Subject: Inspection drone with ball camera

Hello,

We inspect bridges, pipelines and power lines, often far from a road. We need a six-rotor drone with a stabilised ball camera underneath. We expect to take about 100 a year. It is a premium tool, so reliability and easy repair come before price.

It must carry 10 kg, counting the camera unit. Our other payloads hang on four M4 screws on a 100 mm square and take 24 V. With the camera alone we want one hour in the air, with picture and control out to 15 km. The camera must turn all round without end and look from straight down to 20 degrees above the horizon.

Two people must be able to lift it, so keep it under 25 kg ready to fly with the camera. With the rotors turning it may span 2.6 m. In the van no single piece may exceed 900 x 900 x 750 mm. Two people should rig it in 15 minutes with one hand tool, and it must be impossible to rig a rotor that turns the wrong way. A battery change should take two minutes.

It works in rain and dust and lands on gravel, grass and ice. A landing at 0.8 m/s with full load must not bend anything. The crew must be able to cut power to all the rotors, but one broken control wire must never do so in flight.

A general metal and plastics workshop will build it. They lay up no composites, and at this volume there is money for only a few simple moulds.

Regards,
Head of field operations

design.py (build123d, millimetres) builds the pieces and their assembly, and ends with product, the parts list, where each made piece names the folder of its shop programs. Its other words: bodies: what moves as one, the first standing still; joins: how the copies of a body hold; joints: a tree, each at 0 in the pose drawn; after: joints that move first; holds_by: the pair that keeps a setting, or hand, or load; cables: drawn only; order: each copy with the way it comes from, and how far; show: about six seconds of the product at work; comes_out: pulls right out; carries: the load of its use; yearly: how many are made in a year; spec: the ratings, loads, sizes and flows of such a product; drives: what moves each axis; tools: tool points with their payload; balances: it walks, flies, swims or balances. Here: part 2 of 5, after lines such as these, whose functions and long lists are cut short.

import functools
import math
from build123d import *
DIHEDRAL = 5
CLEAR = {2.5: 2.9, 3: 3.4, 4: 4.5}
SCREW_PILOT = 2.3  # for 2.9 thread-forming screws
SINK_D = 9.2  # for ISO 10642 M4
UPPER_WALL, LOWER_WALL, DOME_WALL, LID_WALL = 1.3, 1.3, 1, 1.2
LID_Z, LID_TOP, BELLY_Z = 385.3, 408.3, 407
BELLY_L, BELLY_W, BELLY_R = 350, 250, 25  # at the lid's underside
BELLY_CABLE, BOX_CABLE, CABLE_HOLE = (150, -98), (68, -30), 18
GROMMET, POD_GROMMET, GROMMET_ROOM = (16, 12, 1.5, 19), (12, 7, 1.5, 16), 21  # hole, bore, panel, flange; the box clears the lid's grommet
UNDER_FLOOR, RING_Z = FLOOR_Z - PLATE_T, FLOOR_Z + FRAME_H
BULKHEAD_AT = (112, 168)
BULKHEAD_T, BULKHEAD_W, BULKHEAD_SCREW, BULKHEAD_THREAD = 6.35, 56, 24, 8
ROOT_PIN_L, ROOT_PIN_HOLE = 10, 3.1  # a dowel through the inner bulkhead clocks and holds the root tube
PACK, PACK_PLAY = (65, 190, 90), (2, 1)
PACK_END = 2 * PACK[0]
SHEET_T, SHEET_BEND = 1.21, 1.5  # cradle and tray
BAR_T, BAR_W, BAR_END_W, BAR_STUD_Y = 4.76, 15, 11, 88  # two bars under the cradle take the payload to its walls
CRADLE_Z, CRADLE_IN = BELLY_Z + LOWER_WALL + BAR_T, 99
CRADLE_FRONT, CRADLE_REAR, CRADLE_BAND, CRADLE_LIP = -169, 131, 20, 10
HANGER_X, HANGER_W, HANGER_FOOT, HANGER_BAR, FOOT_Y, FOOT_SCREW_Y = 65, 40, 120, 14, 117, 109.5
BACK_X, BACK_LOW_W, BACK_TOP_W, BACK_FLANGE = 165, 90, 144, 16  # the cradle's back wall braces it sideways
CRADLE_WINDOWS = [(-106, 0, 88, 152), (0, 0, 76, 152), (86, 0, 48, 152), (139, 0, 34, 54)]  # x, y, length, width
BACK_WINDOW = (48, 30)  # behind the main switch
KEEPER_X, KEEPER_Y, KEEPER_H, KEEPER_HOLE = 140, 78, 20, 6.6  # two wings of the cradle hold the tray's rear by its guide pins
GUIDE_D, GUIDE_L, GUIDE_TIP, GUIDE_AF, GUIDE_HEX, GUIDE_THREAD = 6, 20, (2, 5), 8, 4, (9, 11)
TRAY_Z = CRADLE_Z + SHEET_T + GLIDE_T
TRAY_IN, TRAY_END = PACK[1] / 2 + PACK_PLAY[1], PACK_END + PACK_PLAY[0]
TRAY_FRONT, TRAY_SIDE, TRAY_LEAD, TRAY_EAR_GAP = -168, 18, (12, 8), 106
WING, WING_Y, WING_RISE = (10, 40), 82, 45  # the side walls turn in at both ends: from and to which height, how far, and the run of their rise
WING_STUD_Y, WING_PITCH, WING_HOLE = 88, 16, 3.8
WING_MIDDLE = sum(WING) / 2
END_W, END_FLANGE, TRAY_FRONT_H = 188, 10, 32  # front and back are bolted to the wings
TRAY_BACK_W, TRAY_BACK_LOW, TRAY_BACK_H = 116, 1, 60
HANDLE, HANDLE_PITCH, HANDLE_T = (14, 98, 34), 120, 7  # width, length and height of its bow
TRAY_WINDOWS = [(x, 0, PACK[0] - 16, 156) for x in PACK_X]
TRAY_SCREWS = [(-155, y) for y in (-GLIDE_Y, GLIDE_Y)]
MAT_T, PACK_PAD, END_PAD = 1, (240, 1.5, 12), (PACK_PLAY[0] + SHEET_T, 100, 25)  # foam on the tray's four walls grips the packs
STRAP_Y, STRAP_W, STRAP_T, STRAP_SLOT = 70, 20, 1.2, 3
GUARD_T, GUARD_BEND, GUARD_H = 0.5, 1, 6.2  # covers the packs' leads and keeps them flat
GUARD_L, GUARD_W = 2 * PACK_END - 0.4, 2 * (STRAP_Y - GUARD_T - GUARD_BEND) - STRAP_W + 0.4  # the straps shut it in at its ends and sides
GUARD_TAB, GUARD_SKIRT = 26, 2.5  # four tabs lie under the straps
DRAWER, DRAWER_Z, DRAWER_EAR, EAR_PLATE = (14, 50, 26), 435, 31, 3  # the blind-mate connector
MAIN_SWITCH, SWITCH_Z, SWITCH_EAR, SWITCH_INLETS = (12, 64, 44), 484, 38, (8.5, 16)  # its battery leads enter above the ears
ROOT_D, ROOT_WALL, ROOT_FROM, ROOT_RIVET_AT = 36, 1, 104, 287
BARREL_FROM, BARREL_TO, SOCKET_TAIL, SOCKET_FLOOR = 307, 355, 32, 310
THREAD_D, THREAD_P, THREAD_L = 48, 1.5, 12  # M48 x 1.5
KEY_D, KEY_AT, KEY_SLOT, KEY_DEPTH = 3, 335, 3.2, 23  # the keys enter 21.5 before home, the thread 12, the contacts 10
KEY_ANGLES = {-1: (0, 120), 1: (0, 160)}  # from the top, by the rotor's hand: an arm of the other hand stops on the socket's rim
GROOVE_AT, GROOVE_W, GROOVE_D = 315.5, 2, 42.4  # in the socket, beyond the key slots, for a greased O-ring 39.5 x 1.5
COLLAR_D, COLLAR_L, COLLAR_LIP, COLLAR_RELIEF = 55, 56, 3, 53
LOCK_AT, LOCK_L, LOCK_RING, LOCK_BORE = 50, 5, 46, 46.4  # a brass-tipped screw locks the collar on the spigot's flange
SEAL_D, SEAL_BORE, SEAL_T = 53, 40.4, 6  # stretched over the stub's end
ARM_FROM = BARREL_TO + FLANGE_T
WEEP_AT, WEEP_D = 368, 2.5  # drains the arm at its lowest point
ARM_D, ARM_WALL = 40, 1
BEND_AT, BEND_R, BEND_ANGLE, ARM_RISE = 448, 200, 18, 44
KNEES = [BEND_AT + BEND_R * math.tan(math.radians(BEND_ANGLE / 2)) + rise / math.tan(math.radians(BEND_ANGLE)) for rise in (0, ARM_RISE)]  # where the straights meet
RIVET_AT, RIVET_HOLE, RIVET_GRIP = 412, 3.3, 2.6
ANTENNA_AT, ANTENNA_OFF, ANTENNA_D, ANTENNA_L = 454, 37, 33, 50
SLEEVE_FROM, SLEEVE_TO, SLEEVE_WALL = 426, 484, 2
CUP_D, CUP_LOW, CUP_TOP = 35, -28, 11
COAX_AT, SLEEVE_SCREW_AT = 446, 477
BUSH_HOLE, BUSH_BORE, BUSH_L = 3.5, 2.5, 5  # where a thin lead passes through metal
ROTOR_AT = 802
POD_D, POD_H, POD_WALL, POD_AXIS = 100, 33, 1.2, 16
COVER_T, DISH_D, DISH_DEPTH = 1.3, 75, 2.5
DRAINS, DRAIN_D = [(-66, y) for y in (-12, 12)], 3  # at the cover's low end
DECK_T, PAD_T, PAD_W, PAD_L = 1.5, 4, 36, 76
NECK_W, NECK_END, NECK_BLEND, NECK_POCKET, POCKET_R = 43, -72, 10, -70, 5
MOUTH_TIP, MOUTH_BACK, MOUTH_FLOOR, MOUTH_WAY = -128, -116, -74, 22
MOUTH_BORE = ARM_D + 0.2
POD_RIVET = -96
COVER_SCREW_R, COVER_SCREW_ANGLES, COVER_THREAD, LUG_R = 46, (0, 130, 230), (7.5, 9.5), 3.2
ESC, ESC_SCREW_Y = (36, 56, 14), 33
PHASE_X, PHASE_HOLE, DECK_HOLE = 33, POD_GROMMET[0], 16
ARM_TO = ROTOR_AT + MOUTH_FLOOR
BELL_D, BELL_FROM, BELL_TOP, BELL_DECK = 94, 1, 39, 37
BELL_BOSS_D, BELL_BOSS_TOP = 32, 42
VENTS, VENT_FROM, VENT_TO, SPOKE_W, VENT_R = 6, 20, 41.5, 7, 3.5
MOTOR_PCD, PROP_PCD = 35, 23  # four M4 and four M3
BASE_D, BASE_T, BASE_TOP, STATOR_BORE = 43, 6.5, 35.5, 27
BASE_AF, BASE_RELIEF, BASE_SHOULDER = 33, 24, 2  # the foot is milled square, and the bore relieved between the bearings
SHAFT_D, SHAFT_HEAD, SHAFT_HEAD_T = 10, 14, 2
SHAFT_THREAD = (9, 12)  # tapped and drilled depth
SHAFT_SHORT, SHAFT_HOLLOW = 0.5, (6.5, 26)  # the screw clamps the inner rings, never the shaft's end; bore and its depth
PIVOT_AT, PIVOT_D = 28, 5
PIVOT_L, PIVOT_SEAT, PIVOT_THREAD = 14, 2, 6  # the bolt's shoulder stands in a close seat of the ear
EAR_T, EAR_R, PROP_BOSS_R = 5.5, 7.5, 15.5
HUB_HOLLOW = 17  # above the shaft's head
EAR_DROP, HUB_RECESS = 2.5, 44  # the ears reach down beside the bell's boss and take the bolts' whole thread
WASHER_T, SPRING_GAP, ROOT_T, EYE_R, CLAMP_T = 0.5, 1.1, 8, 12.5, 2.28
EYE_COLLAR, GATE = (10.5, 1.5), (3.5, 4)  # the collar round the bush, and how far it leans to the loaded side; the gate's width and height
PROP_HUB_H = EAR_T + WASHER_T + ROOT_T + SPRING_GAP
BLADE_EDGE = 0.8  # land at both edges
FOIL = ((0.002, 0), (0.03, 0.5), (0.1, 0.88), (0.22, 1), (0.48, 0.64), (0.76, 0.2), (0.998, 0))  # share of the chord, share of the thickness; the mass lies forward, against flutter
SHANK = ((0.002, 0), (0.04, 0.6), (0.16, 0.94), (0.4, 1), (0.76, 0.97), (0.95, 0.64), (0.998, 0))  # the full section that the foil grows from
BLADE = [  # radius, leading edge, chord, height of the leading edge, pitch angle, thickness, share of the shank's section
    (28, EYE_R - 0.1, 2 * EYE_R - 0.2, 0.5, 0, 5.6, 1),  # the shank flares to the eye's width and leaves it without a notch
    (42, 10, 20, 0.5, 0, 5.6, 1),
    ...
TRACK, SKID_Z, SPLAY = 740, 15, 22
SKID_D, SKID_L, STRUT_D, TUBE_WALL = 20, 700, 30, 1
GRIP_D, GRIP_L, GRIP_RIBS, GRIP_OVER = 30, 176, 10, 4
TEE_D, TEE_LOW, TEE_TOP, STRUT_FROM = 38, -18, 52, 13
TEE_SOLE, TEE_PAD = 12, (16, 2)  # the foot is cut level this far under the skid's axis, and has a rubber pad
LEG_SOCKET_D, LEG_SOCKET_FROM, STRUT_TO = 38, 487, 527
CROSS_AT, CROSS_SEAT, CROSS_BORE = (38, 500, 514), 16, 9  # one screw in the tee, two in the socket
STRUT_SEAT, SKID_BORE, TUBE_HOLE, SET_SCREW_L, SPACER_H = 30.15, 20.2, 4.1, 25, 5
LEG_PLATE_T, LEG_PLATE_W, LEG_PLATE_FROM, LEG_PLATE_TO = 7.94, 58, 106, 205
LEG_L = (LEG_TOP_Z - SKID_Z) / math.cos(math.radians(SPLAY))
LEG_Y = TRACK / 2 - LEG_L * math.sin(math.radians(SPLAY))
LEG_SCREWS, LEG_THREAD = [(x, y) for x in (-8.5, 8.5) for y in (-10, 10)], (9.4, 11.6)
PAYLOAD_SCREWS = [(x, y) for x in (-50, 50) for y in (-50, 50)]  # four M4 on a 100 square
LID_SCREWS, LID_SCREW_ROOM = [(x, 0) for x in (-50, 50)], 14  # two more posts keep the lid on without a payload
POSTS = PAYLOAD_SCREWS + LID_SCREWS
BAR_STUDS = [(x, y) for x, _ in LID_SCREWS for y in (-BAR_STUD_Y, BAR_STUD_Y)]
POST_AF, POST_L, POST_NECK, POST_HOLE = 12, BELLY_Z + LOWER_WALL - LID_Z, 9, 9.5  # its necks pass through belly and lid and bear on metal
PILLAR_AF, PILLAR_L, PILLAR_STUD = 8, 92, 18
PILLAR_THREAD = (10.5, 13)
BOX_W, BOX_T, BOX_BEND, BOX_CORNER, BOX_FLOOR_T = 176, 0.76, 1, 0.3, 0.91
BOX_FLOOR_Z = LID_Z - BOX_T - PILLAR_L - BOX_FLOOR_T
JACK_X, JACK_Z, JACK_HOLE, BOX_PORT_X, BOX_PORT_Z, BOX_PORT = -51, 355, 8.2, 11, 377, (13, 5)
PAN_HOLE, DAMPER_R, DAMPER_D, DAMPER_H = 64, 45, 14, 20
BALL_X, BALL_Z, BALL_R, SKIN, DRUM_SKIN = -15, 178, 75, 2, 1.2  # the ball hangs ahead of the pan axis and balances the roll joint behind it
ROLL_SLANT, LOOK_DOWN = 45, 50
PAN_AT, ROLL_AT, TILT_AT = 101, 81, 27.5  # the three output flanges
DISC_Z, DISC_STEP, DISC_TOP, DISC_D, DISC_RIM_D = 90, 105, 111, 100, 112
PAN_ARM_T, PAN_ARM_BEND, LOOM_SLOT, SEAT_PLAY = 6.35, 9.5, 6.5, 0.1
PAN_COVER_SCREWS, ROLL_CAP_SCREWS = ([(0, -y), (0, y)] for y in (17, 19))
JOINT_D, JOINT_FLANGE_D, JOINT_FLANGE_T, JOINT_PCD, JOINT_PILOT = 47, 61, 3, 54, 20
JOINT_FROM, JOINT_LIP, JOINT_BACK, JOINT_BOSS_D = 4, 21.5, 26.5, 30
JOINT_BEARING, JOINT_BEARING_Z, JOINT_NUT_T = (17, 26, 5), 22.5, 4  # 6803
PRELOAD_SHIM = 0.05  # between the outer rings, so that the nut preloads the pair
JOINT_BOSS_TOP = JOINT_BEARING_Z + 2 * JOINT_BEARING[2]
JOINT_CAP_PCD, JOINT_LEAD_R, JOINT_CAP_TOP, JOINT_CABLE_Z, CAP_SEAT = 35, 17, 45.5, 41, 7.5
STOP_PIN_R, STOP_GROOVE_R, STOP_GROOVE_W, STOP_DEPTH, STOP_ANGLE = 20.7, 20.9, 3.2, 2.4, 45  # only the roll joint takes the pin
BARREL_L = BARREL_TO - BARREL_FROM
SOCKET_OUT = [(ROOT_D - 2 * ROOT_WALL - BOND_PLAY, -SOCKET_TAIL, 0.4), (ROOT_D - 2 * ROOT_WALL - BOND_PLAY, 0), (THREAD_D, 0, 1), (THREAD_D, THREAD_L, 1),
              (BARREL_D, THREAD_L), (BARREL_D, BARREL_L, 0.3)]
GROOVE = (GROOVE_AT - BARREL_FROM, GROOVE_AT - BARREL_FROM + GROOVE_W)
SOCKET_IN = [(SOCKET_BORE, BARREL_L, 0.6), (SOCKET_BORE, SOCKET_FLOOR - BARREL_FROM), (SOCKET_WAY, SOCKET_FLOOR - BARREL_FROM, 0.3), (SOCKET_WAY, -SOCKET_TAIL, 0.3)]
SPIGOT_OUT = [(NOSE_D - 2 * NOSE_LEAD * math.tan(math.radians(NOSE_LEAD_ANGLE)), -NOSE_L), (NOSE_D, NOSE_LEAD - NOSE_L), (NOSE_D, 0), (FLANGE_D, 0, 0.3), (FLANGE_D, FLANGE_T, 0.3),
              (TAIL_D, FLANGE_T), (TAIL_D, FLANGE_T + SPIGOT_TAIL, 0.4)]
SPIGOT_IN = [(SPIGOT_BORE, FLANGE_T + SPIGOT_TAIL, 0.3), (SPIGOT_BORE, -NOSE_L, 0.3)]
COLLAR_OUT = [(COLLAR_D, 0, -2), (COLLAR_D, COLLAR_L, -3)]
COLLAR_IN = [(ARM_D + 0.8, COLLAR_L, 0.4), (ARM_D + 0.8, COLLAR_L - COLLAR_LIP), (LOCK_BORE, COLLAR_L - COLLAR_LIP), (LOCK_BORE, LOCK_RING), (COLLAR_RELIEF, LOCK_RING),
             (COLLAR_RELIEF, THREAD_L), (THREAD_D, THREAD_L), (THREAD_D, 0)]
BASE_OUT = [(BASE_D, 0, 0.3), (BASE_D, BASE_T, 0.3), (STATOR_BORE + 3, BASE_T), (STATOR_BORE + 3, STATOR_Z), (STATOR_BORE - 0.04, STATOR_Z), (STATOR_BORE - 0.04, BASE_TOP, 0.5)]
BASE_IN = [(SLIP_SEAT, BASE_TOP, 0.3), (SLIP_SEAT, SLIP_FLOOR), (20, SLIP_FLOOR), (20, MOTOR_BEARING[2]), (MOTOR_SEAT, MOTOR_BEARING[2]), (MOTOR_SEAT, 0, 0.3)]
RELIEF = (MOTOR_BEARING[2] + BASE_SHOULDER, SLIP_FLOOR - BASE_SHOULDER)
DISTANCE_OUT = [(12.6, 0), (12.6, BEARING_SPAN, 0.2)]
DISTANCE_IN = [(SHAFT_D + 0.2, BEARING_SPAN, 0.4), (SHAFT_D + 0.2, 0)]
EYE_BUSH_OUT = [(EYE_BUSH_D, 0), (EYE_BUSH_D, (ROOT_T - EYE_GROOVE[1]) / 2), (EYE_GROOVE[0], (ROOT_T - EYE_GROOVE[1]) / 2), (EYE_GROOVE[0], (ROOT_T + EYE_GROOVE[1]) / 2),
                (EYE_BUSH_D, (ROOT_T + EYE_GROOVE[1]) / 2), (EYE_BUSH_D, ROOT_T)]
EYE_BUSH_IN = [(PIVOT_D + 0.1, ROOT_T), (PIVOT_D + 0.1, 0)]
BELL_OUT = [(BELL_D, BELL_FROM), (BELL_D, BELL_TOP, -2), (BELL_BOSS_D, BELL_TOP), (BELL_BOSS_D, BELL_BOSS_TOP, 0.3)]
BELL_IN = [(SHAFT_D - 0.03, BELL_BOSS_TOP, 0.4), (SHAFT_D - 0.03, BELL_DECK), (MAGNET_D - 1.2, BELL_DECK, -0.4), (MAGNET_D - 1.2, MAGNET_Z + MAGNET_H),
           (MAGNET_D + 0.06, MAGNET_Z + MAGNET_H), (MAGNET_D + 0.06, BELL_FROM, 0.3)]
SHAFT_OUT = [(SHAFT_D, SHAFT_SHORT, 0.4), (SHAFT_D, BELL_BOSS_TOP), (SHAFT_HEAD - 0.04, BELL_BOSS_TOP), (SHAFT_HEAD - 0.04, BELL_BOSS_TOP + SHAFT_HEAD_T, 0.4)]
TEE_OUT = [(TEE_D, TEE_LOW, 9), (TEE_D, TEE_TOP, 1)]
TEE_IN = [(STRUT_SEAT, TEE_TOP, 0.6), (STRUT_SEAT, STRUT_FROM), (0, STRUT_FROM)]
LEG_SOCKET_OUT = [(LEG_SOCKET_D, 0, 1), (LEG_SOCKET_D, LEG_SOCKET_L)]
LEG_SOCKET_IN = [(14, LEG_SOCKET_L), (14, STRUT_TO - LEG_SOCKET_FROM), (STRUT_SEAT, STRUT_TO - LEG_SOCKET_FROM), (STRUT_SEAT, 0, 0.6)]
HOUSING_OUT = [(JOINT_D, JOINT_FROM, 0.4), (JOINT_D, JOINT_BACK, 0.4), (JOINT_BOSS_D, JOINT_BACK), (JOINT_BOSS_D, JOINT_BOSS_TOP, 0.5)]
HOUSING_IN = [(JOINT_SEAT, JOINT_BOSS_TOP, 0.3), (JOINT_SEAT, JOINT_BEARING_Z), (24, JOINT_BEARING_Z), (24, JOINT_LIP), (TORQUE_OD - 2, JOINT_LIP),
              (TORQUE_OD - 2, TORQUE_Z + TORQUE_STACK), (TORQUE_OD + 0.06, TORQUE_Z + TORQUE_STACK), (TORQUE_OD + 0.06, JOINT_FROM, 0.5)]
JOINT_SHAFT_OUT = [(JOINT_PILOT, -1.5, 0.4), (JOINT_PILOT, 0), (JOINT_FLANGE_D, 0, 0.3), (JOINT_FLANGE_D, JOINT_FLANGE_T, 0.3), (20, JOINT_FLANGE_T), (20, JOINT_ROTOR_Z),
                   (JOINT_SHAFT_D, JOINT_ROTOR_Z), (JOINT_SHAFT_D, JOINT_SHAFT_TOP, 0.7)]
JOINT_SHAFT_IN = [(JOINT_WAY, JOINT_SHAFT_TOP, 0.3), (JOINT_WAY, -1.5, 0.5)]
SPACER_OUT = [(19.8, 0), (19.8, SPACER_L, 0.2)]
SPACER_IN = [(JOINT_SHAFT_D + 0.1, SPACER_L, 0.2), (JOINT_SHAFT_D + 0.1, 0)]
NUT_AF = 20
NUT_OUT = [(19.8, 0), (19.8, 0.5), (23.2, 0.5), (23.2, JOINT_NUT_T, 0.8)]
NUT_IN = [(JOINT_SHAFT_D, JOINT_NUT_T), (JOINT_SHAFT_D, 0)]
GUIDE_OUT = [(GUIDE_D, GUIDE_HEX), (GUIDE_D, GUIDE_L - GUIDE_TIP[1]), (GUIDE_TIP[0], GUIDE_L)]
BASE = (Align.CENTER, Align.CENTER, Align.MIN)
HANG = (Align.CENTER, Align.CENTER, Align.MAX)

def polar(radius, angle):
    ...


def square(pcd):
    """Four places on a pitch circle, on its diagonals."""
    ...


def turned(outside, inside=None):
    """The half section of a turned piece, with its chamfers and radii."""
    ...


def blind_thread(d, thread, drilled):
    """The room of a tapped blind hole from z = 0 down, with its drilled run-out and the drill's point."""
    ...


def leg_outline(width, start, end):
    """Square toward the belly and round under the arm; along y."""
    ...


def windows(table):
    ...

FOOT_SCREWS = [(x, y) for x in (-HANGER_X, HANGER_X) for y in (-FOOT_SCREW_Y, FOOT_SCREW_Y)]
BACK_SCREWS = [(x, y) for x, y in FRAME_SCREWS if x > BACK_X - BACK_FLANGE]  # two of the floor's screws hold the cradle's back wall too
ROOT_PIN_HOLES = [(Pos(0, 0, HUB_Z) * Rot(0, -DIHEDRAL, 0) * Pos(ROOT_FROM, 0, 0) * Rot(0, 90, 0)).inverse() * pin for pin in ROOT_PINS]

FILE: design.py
def make_root_tube():
    with BuildPart() as tube:
        with BuildSketch():
            Circle(ROOT_D / 2)
            Circle(ROOT_D / 2 - ROOT_WALL, mode=Mode.SUBTRACT)
        extrude(amount=BARREL_FROM - ROOT_FROM)
        with Locations(*ROOT_PIN_HOLES):
            Cylinder(ROOT_PIN_HOLE / 2, ROOT_PIN_L + 2, align=BASE, mode=Mode.SUBTRACT)
        with Locations((0, 0, ROOT_RIVET_AT - ROOT_FROM)):
            Cylinder(RIVET_HOLE / 2, 2 * ROOT_D, rotation=(90, 0, 0), mode=Mode.SUBTRACT)
    return tube.part


# ================================================================ battery cradle, battery tray and payload box
def bent_strip(points, thickness, radius):
    """The section of a bent sheet along the centre line through these points."""
    with BuildSketch() as strip:
        with BuildLine():
            FilletPolyline(*points, radius=radius + thickness / 2)
        trace(line_width=thickness)
    return strip.sketch


CRADLE_H, BEND_OUT = UNDER_FLOOR - CRADLE_Z, SHEET_BEND + SHEET_T
EAR_STUDS = [(side * y, z) for y, z in ((DRAWER_EAR, DRAWER_Z), (SWITCH_EAR, SWITCH_Z)) for side in (-1, 1)]  # on the back wall: y, z
WING_STUDS = [(y, WING_MIDDLE + way * WING_PITCH / 2) for way in (-1, 1) for y in (-WING_STUD_Y, WING_STUD_Y)]  # y, height over the tray's underside; the guide pins are the lower nuts at the rear
KEEPER_AT = TRAY_Z + WING_STUDS[0][1] - CRADLE_Z


def cradle_side():
    """A side wall, as (x, height): a band with two splayed hangers, and the root of the rear wing."""
    neck = CRADLE_H - BEND_OUT - 2
    with BuildSketch() as side:
        Polygon((CRADLE_FRONT, 0), (CRADLE_REAR, 0), (CRADLE_REAR, CRADLE_BAND), (-CRADLE_REAR, CRADLE_BAND), (CRADLE_FRONT, CRADLE_LIP), align=None)
        with Locations((-HANGER_X, 0), (HANGER_X, 0)):
            Polygon(*[(way * x / 2, z) for way in (1, -1) for x, z in ((HANGER_FOOT, CRADLE_BAND), (HANGER_W, neck), (HANGER_W, CRADLE_H))[::way]], align=None)
        with BuildSketch(mode=Mode.SUBTRACT) as holes:
            with Locations((-HANGER_X, 0), (HANGER_X, 0)):
                Polygon(*[(way * (x / 2 - HANGER_BAR), z) for way in (1, -1) for x, z in ((HANGER_FOOT, CRADLE_BAND), (HANGER_W + 10, neck - 12))[::way]], align=None)
            fillet(holes.vertices(), 5)
        with Locations((KEEPER_X - SHEET_BEND, KEEPER_AT)):
            Rectangle(KEEPER_X - HANGER_X - HANGER_FOOT / 2 + HANGER_BAR, KEEPER_H, align=(Align.MAX, Align.CENTER))
    return side.sketch


def cradle_back():
    """The back wall, as (y, height)."""
    steps = ((BACK_LOW_W, 0), (BACK_LOW_W, SWITCH_Z - CRADLE_Z - 20), (BACK_TOP_W, CRADLE_H - BEND_OUT - 8), (BACK_TOP_W, CRADLE_H))
    with BuildSketch() as back:
        Polygon(*[(way * y / 2, z) for way in (1, -1) for y, z in steps[::way]], align=None)
        with Locations(*[(y, z - CRADLE_Z) for y, z in EAR_STUDS]):
            Circle(1.5, mode=Mode.SUBTRACT)  # for M3 clinch studs
        with Locations((0, SWITCH_Z - CRADLE_Z)):
            RectangleRounded(*BACK_WINDOW, 8, mode=Mode.SUBTRACT)
    return back.sketch


def make_cradle():
    """From its underside."""
    t, side, back = SHEET_T, CRADLE_IN + SHEET_T / 2, BACK_X + SHEET_T / 2
    with BuildPart() as cradle:
        with BuildSketch(Plane.YZ):
            add(bent_strip([(way * y, z) for way in (-1, 1) for y, z in ((side, t / 2), (side, CRADLE_H - t / 2), (FOOT_Y, CRADLE_H - t / 2))[::way]], t, SHEET_BEND))
        extrude(amount=BELLY_L, both=True)
        with BuildSketch(Plane.XZ):
            add(cradle_side())
        extrude(amount=BELLY_W, both=True, mode=Mode.INTERSECT)
        with BuildPart():
            with BuildSketch(Plane.XZ):
                add(bent_strip([(CRADLE_REAR - 5, t / 2), (back, t / 2), (back, CRADLE_H - t / 2), (BACK_X - BACK_FLANGE, CRADLE_H - t / 2)], t, SHEET_BEND))
            extrude(amount=BELLY_W, both=True)
            with BuildSketch(Plane.YZ):
                add(cradle_back())
            extrude(amount=BELLY_L, mode=Mode.INTERSECT)
        with BuildSketch(Plane.XY.offset(KEEPER_AT)):
            for way in (1, -1):
                add(bent_strip([(KEEPER_X - 4, way * side), (KEEPER_X + t / 2, way * side), (KEEPER_X + t / 2, way * KEEPER_Y)], t, SHEET_BEND))
        extrude(amount=KEEPER_H / 2, both=True, dir=(0, 0, 1))
        with BuildSketch(Plane.YZ.offset(KEEPER_X)):
            with Locations(*[(y, KEEPER_AT) for y, _ in WING_STUDS[:2]]):
                Circle(KEEPER_HOLE / 2)
        extrude(amount=t, mode=Mode.SUBTRACT)
        with BuildSketch():
            add(windows(CRADLE_WINDOWS))
            with Locations(*POSTS, *BAR_STUDS):
                Circle(2)  # for M4 clinch studs
            with Locations(*TRAY_SCREWS):
                Circle(2.7)  # for M4 clinch nuts
        extrude(amount=t, mode=Mode.SUBTRACT)
        with BuildSketch(Plane.XY.offset(CRADLE_H)):
            with Locations(*FOOT_SCREWS):
                Circle(2.7)  # for M4 clinch nuts
            with Locations(*BACK_SCREWS):
                Circle(CLEAR[3] / 2)
        extrude(amount=-t, mode=Mode.SUBTRACT)
    return cradle.part


def make_payload_bar():
    with BuildPart() as bar:
        with BuildSketch():
            Rectangle(BAR_W, 2 * PAYLOAD_SCREWS[-1][1] + BAR_W)
            SlotCenterToCenter(2 * BAR_STUD_Y, BAR_END_W, rotation=90)
            with Locations(*[(0, y) for x, y in POSTS + BAR_STUDS if x > 0]):
                Circle(CLEAR[4] / 2, mode=Mode.SUBTRACT)
        extrude(amount=BAR_T)
    return bar.part


TRAY_REAR = TRAY_END - SHEET_BEND
TRAY_SIDE_ENDS = (2 - PACK_END, TRAY_REAR - TRAY_LEAD[0])


def tray_floor():
    """What stays flat: two ears for the thumb screws, the straps' slots, and rear corners that lead it through the door."""
    half = TRAY_IN - SHEET_BEND
    edge = ((TRAY_FRONT, half), (TRAY_SIDE_ENDS[1], half), (TRAY_REAR, half - TRAY_LEAD[1]))
    with BuildSketch() as floor:
        Polygon(*[(x, way * y) for way in (-1, 1) for x, y in edge[::-way]], align=None)
        fillet(floor.vertices().group_by(Axis.X)[0], 5)
        with Locations((-TRAY_REAR, 0)):
            Rectangle(PACK[0], TRAY_EAR_GAP, align=(Align.MAX, Align.CENTER), mode=Mode.SUBTRACT)
        add(windows(TRAY_WINDOWS), mode=Mode.SUBTRACT)
        with GridLocations(2 * PACK_END + STRAP_SLOT, 2 * STRAP_Y, 2, 2):
            Rectangle(STRAP_SLOT, STRAP_W + 2, mode=Mode.SUBTRACT)
        with Locations(*TRAY_SCREWS):
            Circle(CLEAR[4] / 2, mode=Mode.SUBTRACT)
    return floor.sketch


def tray_side():
    """A side wall, as (x, height); it rises to a wing at each end."""
    (low, top), (front, rear) = WING, TRAY_SIDE_ENDS
    rise = ((TRAY_REAR, low), (TRAY_REAR, top), (TRAY_REAR - 5, top), (TRAY_REAR - WING_RISE, TRAY_SIDE))
    with BuildSketch() as side:
        Polygon((front, low), (front, 0), (rear, 0), (rear, low), *rise, *[(-x, z) for x, z in rise[::-1]], align=None)
    return side.sketch


def make_battery_tray():
    """From its underside: a channel whose side walls carry the front and the back on four wings."""
    t, end, side = SHEET_T, TRAY_END + SHEET_T / 2, TRAY_IN + SHEET_T / 2
    with BuildPart() as tray:
        with BuildSketch(Plane.YZ):
            for way in (1, -1):
                add(bent_strip([(way * (side - 4), t / 2), (way * side, t / 2), (way * side, WING[1])], t, SHEET_BEND))
        extrude(amount=TRAY_END, both=True, dir=(1, 0, 0))
        with BuildSketch(Plane.XZ):
            add(tray_side())
        extrude(amount=BELLY_W, both=True, mode=Mode.INTERSECT)
        extrude(tray_floor(), t)
        with BuildSketch(Plane.XY.offset(WING[0])):
            for x, y in ((x, y) for x in (1, -1) for y in (1, -1)):
                add(bent_strip([(x * (end - 4), y * side), (x * end, y * side), (x * end, y * WING_Y)], t, SHEET_BEND))
        extrude(amount=WING[1] - WING[0], dir=(0, 0, 1))
        with BuildSketch(Plane.YZ):
            with Locations(*WING_STUDS):
                Circle(1.5)  # for M3 clinch studs
        extrude(amount=TRAY_END + t, both=True, mode=Mode.SUBTRACT)
    return tray.part


def tray_front():
    """The channel's web, from its middle; x is up."""
    with BuildSketch() as web:
        Rectangle(TRAY_FRONT_H, END_W)
        with GridLocations(WING_PITCH, 2 * WING_STUD_Y, 2, 2):
            Circle(WING_HOLE / 2, mode=Mode.SUBTRACT)
        with GridLocations(0, HANDLE_PITCH, 1, 2):
            Circle(2, mode=Mode.SUBTRACT)  # for M4 clinch studs
    return web.sketch


def make_tray_front():
    """A channel that takes the handle's pull to the side walls."""
    t, edge = SHEET_T, (TRAY_FRONT_H - SHEET_T) / 2
    with BuildPart() as front:
        with BuildSketch(Plane.XZ):
            add(bent_strip([(-edge, END_FLANGE), (-edge, t / 2), (edge, t / 2), (edge, END_FLANGE)], t, SHEET_BEND))
        extrude(amount=END_W / 2, both=True)
        extrude(tray_front(), END_FLANGE, mode=Mode.INTERSECT)
    return front.part


def tray_back():
    """As (y, height over the tray's underside)."""
    steps = ((END_W, TRAY_BACK_LOW), (END_W, WING[1]), (2 * WING_Y, WING[1]), (TRAY_BACK_W, TRAY_BACK_H))
    with BuildSketch() as back:
        Polygon(*[(way * y / 2, z) for way in (1, -1) for y, z in steps[::way]], align=None)
        with Locations(*WING_STUDS):
            Circle(WING_HOLE / 2, mode=Mode.SUBTRACT)
        with Locations(*[(y, z - TRAY_Z) for y, z in EAR_STUDS[:2]]):
            Circle(1.5, mode=Mode.SUBTRACT)  # for M3 clinch studs
    return back.sketch


def make_tray_back():
    """From its inner face. It carries the plug and the series adapters, and is stiffened by a flange under them."""
    t = SHEET_T
    with BuildPart() as back:
        with BuildSketch(Plane.XZ):
            add(bent_strip([(END_FLANGE, TRAY_BACK_LOW + t / 2), (t / 2, TRAY_BACK_LOW + t / 2), (t / 2, TRAY_BACK_H)], t, SHEET_BEND))
        extrude(amount=END_W / 2, both=True)
        with BuildSketch(Plane.YZ):
            add(tray_back())
        extrude(amount=END_FLANGE, mode=Mode.INTERSECT)
    return back.part


def make_guide_pin():
    with BuildPart() as pin:
        with BuildSketch():
            RegularPolygon(GUIDE_AF / 2, 6, major_radius=False)
        extrude(amount=GUIDE_HEX)
        revolve(turned(GUIDE_OUT), Axis.Z)
        with Locations(Rot(180, 0, 0)):
            add(blind_thread(3, *GUIDE_THREAD), mode=Mode.SUBTRACT)
    return pin.part


GUARD_FOOT_Y = STRAP_Y + STRAP_W / 2


def make_lead_guard():
    """From the packs' top."""
    t = GUARD_T
    half = ((GUARD_FOOT_Y, t / 2), ((GUARD_W + t) / 2, t / 2), ((GUARD_W + t) / 2, GUARD_H + t / 2))
    with BuildPart() as guard:
        with BuildSketch(Plane.YZ):
            add(bent_strip([(way * y, z) for way in (-1, 1) for y, z in half[::-way]], t, GUARD_BEND))
        extrude(amount=GUARD_L / 2, both=True)
        Box(GUARD_L - 2 * GUARD_TAB, PACK[1], GUARD_SKIRT, align=BASE, mode=Mode.SUBTRACT)
    return guard.part


def make_battery_mat():
    with BuildPart() as mat:
        with BuildSketch():
            RectangleRounded(2 * PACK_END - 2, PACK[1] - 10, 10)
            add(windows(TRAY_WINDOWS), mode=Mode.SUBTRACT)
        extrude(amount=MAT_T)
    return mat.part


def make_payload_post():
    with BuildPart() as post:
        with BuildSketch(Plane.XY.offset(LID_WALL)):
            RegularPolygon(POST_AF / 2, 6, major_radius=False)
        extrude(amount=POST_L - LID_WALL - LOWER_WALL)
        Cylinder(POST_NECK / 2, POST_L, align=BASE)
        Cylinder(2, POST_L, align=BASE, mode=Mode.SUBTRACT)  # M4 right through
    return post.part


def make_pillar():
    with BuildPart() as pillar:
        with BuildSketch():
            RegularPolygon(PILLAR_AF / 2, 6, major_radius=False)
        extrude(amount=PILLAR_L)
        with Locations(Rot(180, 0, 0), Pos(0, 0, PILLAR_L)):
            add(blind_thread(4, *PILLAR_THREAD), mode=Mode.SUBTRACT)
    return pillar.part


def make_payload_box():
    """From its top face."""
    side, depth = (BOX_W - BOX_T) / 2, LID_Z - BOX_FLOOR_Z
    flat = BOX_W / 2 - BOX_T - BOX_BEND
    with BuildPart() as box:
        for plane in (Plane.XZ, Plane.YZ):
            with BuildSketch(plane):
                add(bent_strip([(-side, -depth), (-side, -BOX_T / 2), (side, -BOX_T / 2), (side, -depth)], BOX_T, BOX_BEND))
            extrude(amount=flat, both=True)
        with BuildSketch(Plane.XY.offset(-depth)):  # the walls widen below their bends and close the corners
            with PolarLocations(side, 4):
                Rectangle(BOX_T, BOX_W - 2 * BOX_T - 2 * BOX_CORNER)
        extrude(amount=depth - BOX_T - BOX_BEND - 0.5)
        with BuildSketch():
            with Locations(*PAYLOAD_SCREWS):
                Circle(CLEAR[4] / 2)
            with Locations(*LID_SCREWS):
                Circle(LID_SCREW_ROOM / 2)
            with Locations(BOX_CABLE):
                Circle(GROMMET_ROOM / 2)
        extrude(amount=-BOX_T, mode=Mode.SUBTRACT)
        with BuildSketch(Plane.XZ.offset(BOX_W / 2)):
            with Locations((JACK_X, JACK_Z - LID_Z)):
                Circle(JACK_HOLE / 2)
            with Locations((BOX_PORT_X, BOX_PORT_Z - LID_Z)):
                SlotOverall(*BOX_PORT)
        extrude(amount=-BOX_T, mode=Mode.SUBTRACT)
    return box.part


DAMPERS = [polar(DAMPER_R, a) for a in (0, 90, 180, 270)]


def make_box_floor():
    with BuildPart() as floor:
        with BuildSketch():
            RectangleRounded(BOX_W - 2 * BOX_T - 0.6, BOX_W - 2 * BOX_T - 0.6, 1.5)
            with Locations(*PAYLOAD_SCREWS):
                Circle(CLEAR[4] / 2, mode=Mode.SUBTRACT)
            Circle(PAN_HOLE / 2, mode=Mode.SUBTRACT)
            with Locations(*DAMPERS):
                Circle(CLEAR[3] / 2, mode=Mode.SUBTRACT)
        extrude(amount=BOX_FLOOR_T)
    return floor.part


# ================================================================ arm joint; z along the arm, -x up
def key_places(spin):
    """Round a joint's axis, with z outward."""
    return [Rot(0, 0, angle) * Rot(0, -90, 0) for angle in KEY_ANGLES[spin]]


def coded_socket(spin):
    with BuildPart() as socket:
        revolve(turned(SOCKET_OUT, SOCKET_IN), Axis.Z)
        with Locations((0, 0, GROOVE[0])):
            Cylinder(GROOVE_D / 2, GROOVE_W, align=BASE, mode=Mode.SUBTRACT)
        with BuildSketch(*[Plane(Pos(0, 0, BARREL_L) * key) for key in key_places(spin)]):  # slots for the spigot's dowels
            SlotOverall(2 * KEY_DEPTH, KEY_SLOT)
        extrude(amount=THREAD_D, mode=Mode.SUBTRACT)
        with Locations((0, 0, ROOT_RIVET_AT - BARREL_FROM)):
            Cylinder(RIVET_HOLE / 2, 2 * ROOT_D, rotation=(90, 0, 0), mode=Mode.SUBTRACT)
    return socket.part


def make_arm_socket():
    return coded_socket(-1)


def make_arm_socket_ccw():
    return coded_socket(1)


def make_stub_seal():
    with BuildPart() as seal:
        with BuildSketch():
            Circle(SEAL_D / 2)
            Circle(SEAL_BORE / 2, mode=Mode.SUBTRACT)
        extrude(amount=SEAL_T)
    return seal.part


def coded_spigot(spin):
    with BuildPart() as spigot:
        revolve(turned(SPIGOT_OUT, SPIGOT_IN), Axis.Z)
        with Locations(*[Pos(0, 0, KEY_AT - BARREL_TO) * key for key in key_places(spin)]):
            Cylinder(KEY_D / 2, ARM_D, align=BASE, mode=Mode.SUBTRACT)
        with Locations(Pos(0, 0, WEEP_AT - BARREL_TO) * Rot(0, 90, 0)):
            Cylinder(WEEP_D / 2, ARM_D, align=BASE, mode=Mode.SUBTRACT)
        with Locations(Pos(0, 0, RIVET_AT - BARREL_TO) * Rot(90, 0, 0)):
            Cylinder(RIVET_HOLE / 2, 2 * ARM_D, mode=Mode.SUBTRACT)
    return spigot.part


def make_spigot():
    return coded_spigot(-1)


def make_spigot_ccw():
    return coded_spigot(1)


def make_collar():
    with BuildPart() as collar:
        revolve(turned(COLLAR_OUT, COLLAR_IN), Axis.Z)
        with Locations(Pos(0, 0, LOCK_AT) * Rot(0, -90, 0)):
            Cylinder(2, COLLAR_D, align=BASE, mode=Mode.SUBTRACT)  # M4
    return collar.part


# ================================================================ arm; x along the root axis from the centre of the drone
def arm_path():
    with BuildLine(Plane.XZ) as path:
        FilletPolyline((ARM_FROM, 0), (KNEES[0], 0), (KNEES[1], ARM_RISE), (ARM_TO, ARM_RISE), radius=BEND_R)
    return path.wire()


def arm_height(x):
    """Height of the tube's centre in its first bend."""
    return BEND_R - math.sqrt(BEND_R**2 - (x - BEND_AT) ** 2)


ARM_RIVETS = [(RIVET_AT, 0), (ROTOR_AT + POD_RIVET, ARM_RISE)]


def make_arm():
    with BuildPart() as arm:
        with BuildSketch(Plane.YZ.offset(ARM_FROM)):
            Circle(ARM_D / 2)
            Circle(ARM_D / 2 - ARM_WALL, mode=Mode.SUBTRACT)
        sweep(path=arm_path())
        with BuildSketch(Plane.XZ):
            with Locations(*ARM_RIVETS):
                Circle(RIVET_HOLE / 2)
        extrude(amount=ARM_D, both=True, mode=Mode.SUBTRACT)
        with Locations((WEEP_AT, 0, 0)):
            Cylinder(WEEP_D / 2, ARM_D, align=HANG, mode=Mode.SUBTRACT)
    return arm.part


def make_antenna_arm():
    with BuildPart() as arm:
        add(make_arm())
        with BuildSketch(Plane.XZ):
            with Locations((COAX_AT, 0)):
                Circle(BUSH_HOLE / 2)
            with Locations((SLEEVE_SCREW_AT, arm_height(SLEEVE_SCREW_AT))):
                Circle(SCREW_PILOT / 2)
        extrude(amount=-ARM_D, mode=Mode.SUBTRACT)
    return arm.part


CUP = Pos(ANTENNA_AT, ANTENNA_OFF, 0) * Rot(0, DIHEDRAL, 0)  # upright on the rising arm
ANTENNA_SCREW = 10


def make_antenna_mount():
    """Slides on from the arm's root and seats on the start of the bend."""
    lift, outer = arm_height(SLEEVE_TO) / 2, ARM_D / 2 + 0.2 + SLEEVE_WALL
    with BuildPart() as mount:
        for x, up in ((SLEEVE_FROM, 0), (SLEEVE_TO, lift)):
            with BuildSketch(Plane((x, 0, up), x_dir=(0, 0, 1), z_dir=(1, 0, 0))):
                Ellipse(outer + up, outer)
        loft(ruled=True)
        with Locations(CUP * Pos(0, 0, CUP_LOW)):
            Cylinder(CUP_D / 2, CUP_TOP - CUP_LOW, align=BASE)
            Cylinder(CUP_D / 2 - 2.2, CUP_TOP - CUP_LOW - 3, align=BASE, mode=Mode.SUBTRACT)
        with Locations(CUP * Pos(0, 0, CUP_TOP)):
            Cylinder(5, 8, mode=Mode.SUBTRACT)
            with GridLocations(2 * ANTENNA_SCREW, 0, 2, 1):
                Cylinder(CLEAR[2.5] / 2, 8, mode=Mode.SUBTRACT)
        screw = Pos(SLEEVE_SCREW_AT, 0, arm_height(SLEEVE_SCREW_AT)) * Rot(-90, 0, 0)
        with Locations(screw):
            Cylinder(4, outer + 0.5, align=BASE)
            Cylinder(CLEAR[3] / 2, outer + 1, align=BASE, mode=Mode.SUBTRACT)
        with BuildSketch(Plane.YZ.offset(SLEEVE_FROM)):
            Circle(ARM_D / 2 + 0.2)
        extrude(amount=SLEEVE_TO - SLEEVE_FROM, mode=Mode.SUBTRACT)
        with Locations(Pos(BEND_AT - 1, 0, BEND_R) * Rot(90, 0, 0) * Rot(0, 0, -90)):  # room for the bend
            Torus(BEND_R, ARM_D / 2 + 0.1, major_angle=BEND_ANGLE, align=None, mode=Mode.SUBTRACT)
        with Locations(Pos(COAX_AT, 0, 0) * Rot(-90, 0, 0)):
            Cylinder(BUSH_HOLE / 2 + 2, ANTENNA_OFF, align=BASE, mode=Mode.SUBTRACT)
    return mount.part


# ================================================================ pod and motor
COVER_SCREWS = [polar(COVER_SCREW_R, a) for a in COVER_SCREW_ANGLES]


def pod_outline(inset=0.0, end=NECK_END):
    with BuildSketch() as outline:
        Circle(POD_D / 2 - inset)
        with Locations((end, 0)):
            Rectangle(-end, NECK_W - 2 * inset, align=(Align.MIN, Align.CENTER))
        fillet(outline.vertices().filter_by(lambda v: end + 1 < v.X < 0 and abs(v.Y) > 1), NECK_BLEND + inset)
    return outline.sketch


def pod_pocket(inset=0.0):
    """The room for the speed controller, round the cover's three lugs."""
    with BuildSketch() as pocket:
        add(pod_outline(POD_WALL + inset, NECK_POCKET + inset))
        fillet(pocket.vertices().group_by(Axis.X)[0], POCKET_R - inset)
        with Locations(*COVER_SCREWS):
            Circle(LUG_R + inset, mode=Mode.SUBTRACT)
        fillet([v for v in pocket.vertices() if abs(math.hypot(v.X, v.Y) - POD_D / 2 + POD_WALL + inset) < 0.01
                and any(abs(math.dist((v.X, v.Y), p) - LUG_R - inset) < 0.01 for p in COVER_SCREWS)], POCKET_R - inset)
    return pocket.sketch


def mouth_outline():
    with BuildSketch() as outline:
        RegularPolygon(NECK_W / 2, 8, major_radius=False, rotation=22.5)
    return outline.sketch

def make_pod():
    with BuildPart() as pod:
        with BuildSketch(Plane.XY.offset(COVER_T)):
            add(pod_outline())
        extrude(amount=POD_H - COVER_T)
        with BuildSketch(Plane((NECK_END, 0, POD_AXIS), x_dir=(0, 1, 0), z_dir=(1, 0, 0))):
            add(mouth_outline())
        extrude(amount=MOUTH_TIP - NECK_END)
        with BuildSketch(Plane.XZ):  # the socket ends in a point on each side
            for way in (1, -1):
                Polygon((MOUTH_TIP, POD_AXIS + way * 2), (MOUTH_BACK, POD_AXIS + way * NECK_W / 2), (MOUTH_TIP, POD_AXIS + way * NECK_W / 2), align=None)
        extrude(amount=NECK_W, both=True, mode=Mode.SUBTRACT)
        with Locations(Pos(MOUTH_FLOOR, 0, POD_AXIS) * Rot(0, 90, 0)):
            Cylinder(MOUTH_BORE / 2, 60, align=HANG, mode=Mode.SUBTRACT)
            Cylinder(MOUTH_WAY / 2, NECK_POCKET - MOUTH_FLOOR + 2, align=BASE, mode=Mode.SUBTRACT)
        with Locations(Pos(POD_RIVET, 0, POD_AXIS) * Rot(90, 0, 0)):
            Cylinder(RIVET_HOLE / 2, 2 * NECK_W, mode=Mode.SUBTRACT)
        with BuildSketch():
            add(pod_pocket())
        extrude(amount=POD_H - DECK_T, mode=Mode.SUBTRACT)
        with BuildSketch(Plane.XY.offset(POD_H - PAD_T)):  # pad under the motor
            SlotOverall(PAD_L, PAD_W, rotation=90)
        extrude(amount=PAD_T - DECK_T)
        with Locations(Pos(0, 0, POD_H - PAD_T) * Rot(180, 0, 0)):
            Hole(DECK_HOLE / 2, PAD_T)
            with Locations((PHASE_X, 0)):
                Hole(PHASE_HOLE / 2, PAD_T)
            with Locations(*square(MOTOR_PCD)):
                CounterSinkHole(CLEAR[4] / 2, SINK_D / 2, PAD_T, counter_sink_angle=90)
            with GridLocations(0, 2 * ESC_SCREW_Y, 1, 2):
                Hole(1.5, PAD_T)  # M3
        with Locations(*[Pos(x, y, COVER_T) * Rot(180, 0, 0) for x, y in COVER_SCREWS]):
            add(blind_thread(2.5, *COVER_THREAD), mode=Mode.SUBTRACT)
    return pod.part


COVER_RAMP = DISH_DEPTH  # the dish's flank leans 45 degrees
COVER_LIP = (POD_D - 2 * POD_WALL - 0.4, 1.2, 2)  # outside, thickness, height


def make_pod_cover():
    with BuildPart() as cover:
        extrude(pod_outline(0, NECK_END + 0.3), COVER_T)
        with Locations((0, 0, COVER_T)):
            Cone(DISH_D / 2 + 0.6, DISH_D / 2 + 0.6 - COVER_RAMP, DISH_DEPTH, align=BASE)
        Cone(DISH_D / 2, DISH_D / 2 - COVER_RAMP, DISH_DEPTH, align=BASE, mode=Mode.SUBTRACT)
        for middle in (65, -65):  # lips that centre it in the pod
            with BuildSketch(Plane.XZ.rotated((0, 0, middle - 35))):
                with Locations((COVER_LIP[0] / 2, COVER_T)):
                    Rectangle(*COVER_LIP[1:], align=(Align.MAX, Align.MIN))
            revolve(axis=Axis.Z, revolution_arc=70)
        with Locations(*COVER_SCREWS):
            Cylinder(CLEAR[2.5] / 2, 2 * COVER_T, mode=Mode.SUBTRACT)
        with Locations(*DRAINS):
            Cylinder(DRAIN_D / 2, 2 * COVER_T, mode=Mode.SUBTRACT)
    return cover.part


def make_motor_base():
    with BuildPart() as base:
        revolve(turned(BASE_OUT, BASE_IN), Axis.Z)
        Box(BASE_AF, BASE_AF, BASE_TOP, align=BASE, mode=Mode.INTERSECT)
        with Locations((0, 0, RELIEF[0])):
            Cylinder(BASE_RELIEF / 2, RELIEF[1] - RELIEF[0], align=BASE, mode=Mode.SUBTRACT)
        with Locations(*square(MOTOR_PCD)):
            Cylinder(2, BASE_T, align=BASE, mode=Mode.SUBTRACT)  # M4
    return base.part


def vent_outline():
    with BuildSketch() as vents:
        Circle(VENT_TO)
        Circle(VENT_FROM, mode=Mode.SUBTRACT)
        with PolarLocations(0, VENTS):
            Rectangle(BELL_D, SPOKE_W, align=(Align.MIN, Align.CENTER), mode=Mode.SUBTRACT)
        fillet(vents.vertices(), VENT_R)
    return vents.sketch


def make_bell():
    with BuildPart() as bell:
        revolve(turned(BELL_OUT, BELL_IN), Axis.Z)
        with BuildSketch(Plane.XY.offset(BELL_DECK)):
            add(vent_outline())
            with Locations(*square(PROP_PCD)):
                Circle(1.5)  # M3
        extrude(amount=BELL_BOSS_TOP - BELL_DECK, mode=Mode.SUBTRACT)
    return bell.part


def make_motor_shaft():
    with BuildPart() as shaft:
        revolve(turned(SHAFT_OUT), Axis.Z)
        with Locations(Pos(0, 0, SHAFT_SHORT) * Rot(180, 0, 0)):
            add(blind_thread(4, *SHAFT_THREAD), mode=Mode.SUBTRACT)
        with Locations((0, 0, BELL_BOSS_TOP + SHAFT_HEAD_T)):
            Hole(SHAFT_HOLLOW[0] / 2, SHAFT_HOLLOW[1])
    return shaft.part


def make_bearing_spacer():
    with BuildPart() as spacer:
        revolve(turned(DISTANCE_OUT, DISTANCE_IN), Axis.Z)
    return spacer.part


# ================================================================ propeller
def hub_outline():
    with BuildSketch() as outline:
        Circle(PROP_BOSS_R)
        with GridLocations(2 * PIVOT_AT, 0, 2, 1):
            Circle(EAR_R)
        sine = (PROP_BOSS_R - EAR_R) / PIVOT_AT
        touch = Vector(sine, math.sqrt(1 - sine**2))
        flank = [touch * PROP_BOSS_R, Vector(PIVOT_AT, 0) + touch * EAR_R]
        right = [(p.X, p.Y) for p in flank] + [(p.X, -p.Y) for p in flank[::-1]]
        Polygon(*right, *[(-x, -y) for x, y in right], align=None)
    return outline.sketch


def make_prop_hub():
    with BuildPart() as hub:
        with BuildSketch(Plane.XY.offset(-EAR_DROP)):
            add(hub_outline())
        extrude(amount=EAR_DROP + EAR_T)
        Cylinder(HUB_RECESS / 2, EAR_DROP, align=HANG, mode=Mode.SUBTRACT)
        Cylinder(PROP_BOSS_R - 0.5, PROP_HUB_H, align=BASE)
        with Locations((0, 0, PROP_HUB_H)):
            CounterBoreHole(SHAFT_HEAD / 2, HUB_HOLLOW / 2, PROP_HUB_H - SHAFT_HEAD_T - 1)
            with Locations(*square(PROP_PCD)):
                Hole(CLEAR[3] / 2)
            with GridLocations(2 * PIVOT_AT, 0, 2, 1):
                CounterBoreHole(2, PIVOT_D / 2, PROP_HUB_H - EAR_T + PIVOT_SEAT)  # M4, under the seat of the bolt's shoulder
    return hub.part


def make_clamp_plate():
    with BuildPart() as plate:
        with BuildSketch():
            add(hub_outline())
            Circle(SHAFT_HEAD / 2 - 1, mode=Mode.SUBTRACT)
            with Locations(*square(PROP_PCD)):
                Circle(CLEAR[3] / 2, mode=Mode.SUBTRACT)
            with GridLocations(2 * PIVOT_AT, 0, 2, 1):
                Circle(PIVOT_D / 2 + 0.05, mode=Mode.SUBTRACT)
        extrude(amount=CLAMP_T)
    return plate.part


def blade_rows():
    """The blade's table at close steps, on curves that pass through its rows and never overshoot them."""
    steps = [b[0] - a[0] for a, b in zip(BLADE, BLADE[1:])]
    rates = [[(v - u) / h for u, v in zip(a, b)] for a, b, h in zip(BLADE, BLADE[1:], steps)]
    slopes = [rates[0], *([2 * p * q / (p + q) if p * q > 0 else 0 for p, q in zip(a, b)] for a, b in zip(rates, rates[1:])), rates[-1]]
    rows = []
    for k, h in enumerate(steps):
        count = 2 if h < 30 else 3
        for t in (i / count for i in range(count)):
            rows.append([(1 + 2 * t) * (1 - t) ** 2 * a + t * (1 - t) ** 2 * h * p + t * t * (3 - 2 * t) * b + t * t * (t - 1) * h * q
                         for a, b, p, q in zip(BLADE[k], BLADE[k + 1], slopes[k], slopes[k + 1])])
    return [*rows, BLADE[-1]]


def blade_face(row, share, lift=0.0):
    """(y, z) on the blade's flat pressure face at a share of the chord from the leading edge."""
    _, lead, chord, height, pitch, *_ = row
    across, down = polar(chord * share, pitch)
    return lead - across, height - down + lift


def gate_section():
    """Where the gate is cut off, on the eye's inner side; it stands on the parting."""
    with BuildSketch(Plane.YZ.offset(-EYE_R - 0.1)) as section:
        with Locations((0, BLADE[0][3] + BLADE_EDGE / 2)):
            Trapezoid(*GATE, 85, align=(Align.CENTER, Align.MIN))
    return section.sketch


def make_blade_ccw():
    """From its pivot, on the underside of its eye; x runs out and the leading edge is at +y."""
    with BuildPart() as blade:
        for row in blade_rows():
            with BuildSketch(Plane.YZ.offset(row[0] - PIVOT_AT)):
                with BuildLine():
                    section = [[a + row[6] * (b - a) for a, b in zip(foil, shank)] for foil, shank in zip(FOIL, SHANK)]
                    back = Spline([blade_face(row, share, BLADE_EDGE + rise * (row[5] - BLADE_EDGE)) for share, rise in section])
                    Polyline(back @ 1, blade_face(row, 1), blade_face(row, 0), back @ 0)
                make_face()
        loft()
        with Locations((0, 0, BLADE[0][3] - 0.05)):
            Cone(EYE_R, EYE_R - 0.1, BLADE[0][5] + 0.1, align=BASE)
        with Locations((-EYE_COLLAR[1], 0, 0)):
            Cone(EYE_COLLAR[0], EYE_COLLAR[0] - 0.1, ROOT_T, align=BASE)
        extrude(gate_section(), 1, dir=(1, 0, 0))
        revolve(turned(EYE_BUSH_OUT), Axis.Z, mode=Mode.SUBTRACT)
    return blade.part


def make_blade_bush():
    with BuildPart() as bush:
        revolve(turned(EYE_BUSH_OUT, EYE_BUSH_IN), Axis.Z)
    return bush.part


def make_blade_cw():
    with BuildPart() as blade:
        add(make_blade_ccw())
        mirror(about=Plane.XZ, mode=Mode.REPLACE)
    return blade.part


# ================================================================ legs; z along the strut, -y outward
def cross_screw():
    """The room for a cross screw at z = 0: seat and clearance on the outer side, M4 thread on the inner."""
    with BuildPart() as room:
        with Locations(Rot(90, 0, 0)):
            Cylinder(CLEAR[4] / 2, STRUT_D, align=BASE)
            Cylinder(2, STRUT_D, align=HANG)
            with Locations((0, 0, CROSS_SEAT)):
                Cylinder(CROSS_BORE / 2, 5, align=BASE)
    return room.part


def leg_screws():
    """Screws of the leg socket on the plate under the +y arm."""
    return [(x, LEG_Y + y) for x, y in LEG_SCREWS]


LEG_PLATE_SCREWS = [(x, y) for y in BULKHEAD_AT for x in (-BULKHEAD_SCREW, BULKHEAD_SCREW)]


def make_leg_plate():
    with BuildPart() as plate:
        with BuildSketch():
            add(leg_outline(LEG_PLATE_W, LEG_PLATE_FROM, LEG_PLATE_TO))
            with Locations(*LEG_PLATE_SCREWS):
                Circle(CLEAR[3] / 2, mode=Mode.SUBTRACT)
            with Locations((0, 125)):
                RectangleRounded(30, 22, 6, mode=Mode.SUBTRACT)
        extrude(amount=LEG_PLATE_T)
        with Locations(*[(x, y, LEG_PLATE_T) for x, y in leg_screws()]):
            CounterSinkHole(CLEAR[4] / 2, SINK_D / 2, counter_sink_angle=90)
    return plate.part


LEG_SOCKET_TOP = Pos(0, 0, LEG_L - LEG_SOCKET_FROM) * Rot(SPLAY, 0, 0)  # level in the product


def make_leg_socket():
    with BuildPart() as socket:
        revolve(turned(LEG_SOCKET_OUT, LEG_SOCKET_IN), Axis.Z)
        split(bisect_by=Plane(LEG_SOCKET_TOP), keep=Keep.BOTTOM)
        with Locations(*[LEG_SOCKET_TOP * Pos(x, y) for x, y in LEG_SCREWS]):
            add(blind_thread(4, *LEG_THREAD), mode=Mode.SUBTRACT)
        with Locations(*[(0, 0, z - LEG_SOCKET_FROM) for z in CROSS_AT[1:]]):
            add(cross_screw(), mode=Mode.SUBTRACT)
    return socket.part


def make_strut():
    with BuildPart() as strut:
        with BuildSketch(Plane.XY.offset(STRUT_FROM)):
            Circle(STRUT_D / 2)
            Circle(STRUT_D / 2 - TUBE_WALL, mode=Mode.SUBTRACT)
        extrude(amount=STRUT_TO - STRUT_FROM)
        with Locations(*[Pos(0, 0, z) * Rot(90, 0, 0) for z in CROSS_AT]):
            Cylinder(TUBE_HOLE / 2, 2 * STRUT_D, mode=Mode.SUBTRACT)
    return strut.part


SOLE = Rot(SPLAY, 0, 0) * Pos(0, 0, -TEE_SOLE)  # level in the product


def make_tee():
    with BuildPart() as tee:
        revolve(turned(TEE_OUT, TEE_IN), Axis.Z)
        split(bisect_by=Plane(SOLE))
        Cylinder(SKID_BORE / 2, 2 * TEE_D, rotation=(0, 90, 0), mode=Mode.SUBTRACT)
        with Locations((0, 0, CROSS_AT[0])):
            add(cross_screw(), mode=Mode.SUBTRACT)
        with Locations(Rot(90, 0, 0)):  # M4 set screw on the skid
            Cylinder(2, TEE_D, align=BASE, mode=Mode.SUBTRACT)
    return tee.part


def make_skid():
    with BuildPart() as skid:
        with BuildSketch(Plane.YZ):
            Circle(SKID_D / 2)
            Circle(SKID_D / 2 - TUBE_WALL, mode=Mode.SUBTRACT)
        extrude(amount=SKID_L / 2, both=True)
        with Locations(Rot(90, 0, 0)):  # the set screw passes this wall and presses on the far one
            Cylinder(TUBE_HOLE / 2, SKID_D, align=BASE, mode=Mode.SUBTRACT)
    return skid.part


def make_skid_sleeve():
    """z from its outer end; its lip stops on the skid's end."""
    with BuildPart() as sleeve:
        revolve(turned([(GRIP_D, 0, -3), (GRIP_D, GRIP_L, -3)], [(SKID_D - 1, GRIP_L, 1), (SKID_D - 1, GRIP_OVER), (SKID_D - 4, GRIP_OVER), (SKID_D - 4, 0)]), Axis.Z)
        with BuildSketch(Plane.XZ):
            with Locations(*[(GRIP_D / 2 + 2, GRIP_L * k / GRIP_RIBS) for k in range(1, GRIP_RIBS)]):
                Circle(3.4)
        revolve(axis=Axis.Z, mode=Mode.SUBTRACT)
    return sleeve.part


# ================================================================ gimbal
def stop_groove():
    with BuildSketch() as groove:
        SlotArc(Edge.make_circle(STOP_GROOVE_R, start_angle=-STOP_ANGLE, end_angle=STOP_ANGLE), STOP_GROOVE_W)
    return groove.sketch


def make_joint_housing():
    with BuildPart() as housing:
        revolve(turned(HOUSING_OUT, HOUSING_IN), Axis.Z)
        with BuildSketch(Plane.XY.offset(JOINT_LIP)):
            with Locations(*square(JOINT_CAP_PCD)):
                Circle(1.25)  # M2.5
            with Locations((-JOINT_LEAD_R, 0)):
                Circle(BUSH_HOLE / 2)  # motor leads
        extrude(amount=JOINT_BACK - JOINT_LIP, mode=Mode.SUBTRACT)
        with BuildSketch(Plane.XY.offset(JOINT_FROM)):
            add(stop_groove())
        extrude(amount=STOP_DEPTH, mode=Mode.SUBTRACT)
    return housing.part


def make_joint_shaft():
    with BuildPart() as shaft:
        revolve(turned(JOINT_SHAFT_OUT, JOINT_SHAFT_IN), Axis.Z)
        with Locations(*square(JOINT_PCD)):
            Cylinder(CLEAR[3] / 2, JOINT_FLANGE_T, align=BASE, mode=Mode.SUBTRACT)
        with Locations((STOP_PIN_R, 0)):  # for the stop pin
            Cylinder(KEY_D / 2, JOINT_FLANGE_T, align=BASE, mode=Mode.SUBTRACT)
    return shaft.part


def make_joint_spacer():
    with BuildPart() as spacer:
        revolve(turned(SPACER_OUT, SPACER_IN), Axis.Z)
    return spacer.part


def make_joint_nut():
    with BuildPart() as nut:
        revolve(turned(NUT_OUT, NUT_IN), Axis.Z)  # M17 x 1
        with BuildSketch():
            RegularPolygon(NUT_AF / 2, 6, major_radius=False)
        extrude(amount=JOINT_NUT_T, mode=Mode.INTERSECT)
    return nut.part


def cap_room():
    """What a printed cap leaves free over a joint's housing: the boss, the nut, the encoder, the motor leads and four screws."""
    with BuildPart() as room:
        revolve(turned([(JOINT_BOSS_D + 0.4, JOINT_BACK - 1), (JOINT_BOSS_D + 0.4, JOINT_BOSS_TOP + PRELOAD_SHIM), (24, JOINT_BOSS_TOP + PRELOAD_SHIM), (24, JOINT_BOSS_TOP + 2),
                        (28, JOINT_BOSS_TOP + 2), (28, JOINT_CAP_TOP - 2)]), Axis.Z)
        with Locations((-JOINT_LEAD_R + 2, 0, JOINT_BACK - 1)):
            Box(9, 4.5, JOINT_CAP_TOP - JOINT_BACK - 1, align=BASE)
        with Locations(*[(x, y, JOINT_BACK - 1) for x, y in square(JOINT_CAP_PCD)]):
            Cylinder(CLEAR[2.5] / 2, 10, align=BASE)
            with Locations((0, 0, 1 + CAP_SEAT)):
                Cylinder(2.6, 25, align=BASE)
    return room.part


def make_spider():
    """The pan joint's cap with its four arms for the dampers; z as in the joint."""
    seat = BOX_FLOOR_Z + BOX_FLOOR_T + DAMPER_H - BALL_Z - PAN_AT
    with BuildPart() as spider:
        with Locations((0, 0, JOINT_BACK)):
            Cylinder(JOINT_D / 2, JOINT_CAP_TOP - JOINT_BACK, align=BASE)
        with BuildSketch(Plane.XY.offset(seat)):
            with PolarLocations(0, 2, 0, 180):
                SlotCenterToCenter(2 * DAMPER_R, DAMPER_D)
            with PolarLocations(DAMPER_R, 4):
                Circle(CLEAR[3] / 2, mode=Mode.SUBTRACT)
        extrude(amount=5)
        add(cap_room(), mode=Mode.SUBTRACT)
        with Locations((0, 0, JOINT_CAP_TOP)):
            Hole(6.35, 3)  # slip ring
            with Locations((-JOINT_LEAD_R + 1, 0)):
                Hole(2.2, 3)
    return spider.part


ROLL_JOINT = Rot(0, ROLL_SLANT, 0) * Pos(0, 0, ROLL_AT)
ROLL_SEAT = Pos(BALL_X, 0, -PAN_AT) * ROLL_JOINT  # the roll joint, seen from the pan flange
ROLL_CAP_FROM, LOOM_DROP = JOINT_BACK + PAN_ARM_T, 4  # the loom runs this far under the pan flange
ARM_EYE = (ROLL_SEAT * Pos(0, 0, JOINT_BACK + PAN_ARM_T / 2)).position
ARM_KNEE = ARM_EYE.X + (ARM_EYE.Z + PAN_ARM_T / 2) / math.tan(math.radians(ROLL_SLANT))  # on the plate's centre line


def make_pan_arm():
    """A thick bent plate from the pan flange to the back of the roll joint, with a slot for the loom; z as in the pan joint."""
    t, half = PAN_ARM_T, JOINT_D / 2
    end = (ROLL_SEAT * Pos(half + 1, 0, JOINT_BACK + t / 2)).position
    with BuildPart() as arm:
        with BuildSketch(Plane.XZ):
            add(bent_strip([(-half, -t / 2), (ARM_KNEE, -t / 2), (end.X, end.Z)], t, PAN_ARM_BEND))
        extrude(amount=half, both=True)
        fillet(arm.edges().filter_by(Axis.Z).group_by(Axis.X)[0], 4)
        with BuildSketch(Plane(ROLL_SEAT * Pos(0, 0, JOINT_BACK - 1))):
            Rectangle(JOINT_D, 2 * JOINT_D, align=(Align.MIN, Align.CENTER))
            Circle(half, mode=Mode.SUBTRACT)
            Circle((JOINT_BOSS_D + SEAT_PLAY) / 2)
            with Locations(*square(JOINT_CAP_PCD)):
                Circle(CLEAR[2.5] / 2)
            with Locations(*ROLL_CAP_SCREWS):
                Circle(1.25)  # M2.5
        extrude(amount=t + 2, mode=Mode.SUBTRACT)
        with BuildSketch():
            Circle((JOINT_PILOT + SEAT_PLAY) / 2)
            Rectangle(ARM_EYE.X, LOOM_SLOT, align=(Align.MIN, Align.CENTER))
            with Locations(*square(JOINT_PCD), *PAN_COVER_SCREWS):
                Circle(1.5)  # M3
        extrude(amount=-JOINT_D, mode=Mode.SUBTRACT)
    return arm.part


PAN_COVER_SEAT = DISC_Z - PAN_AT + 2
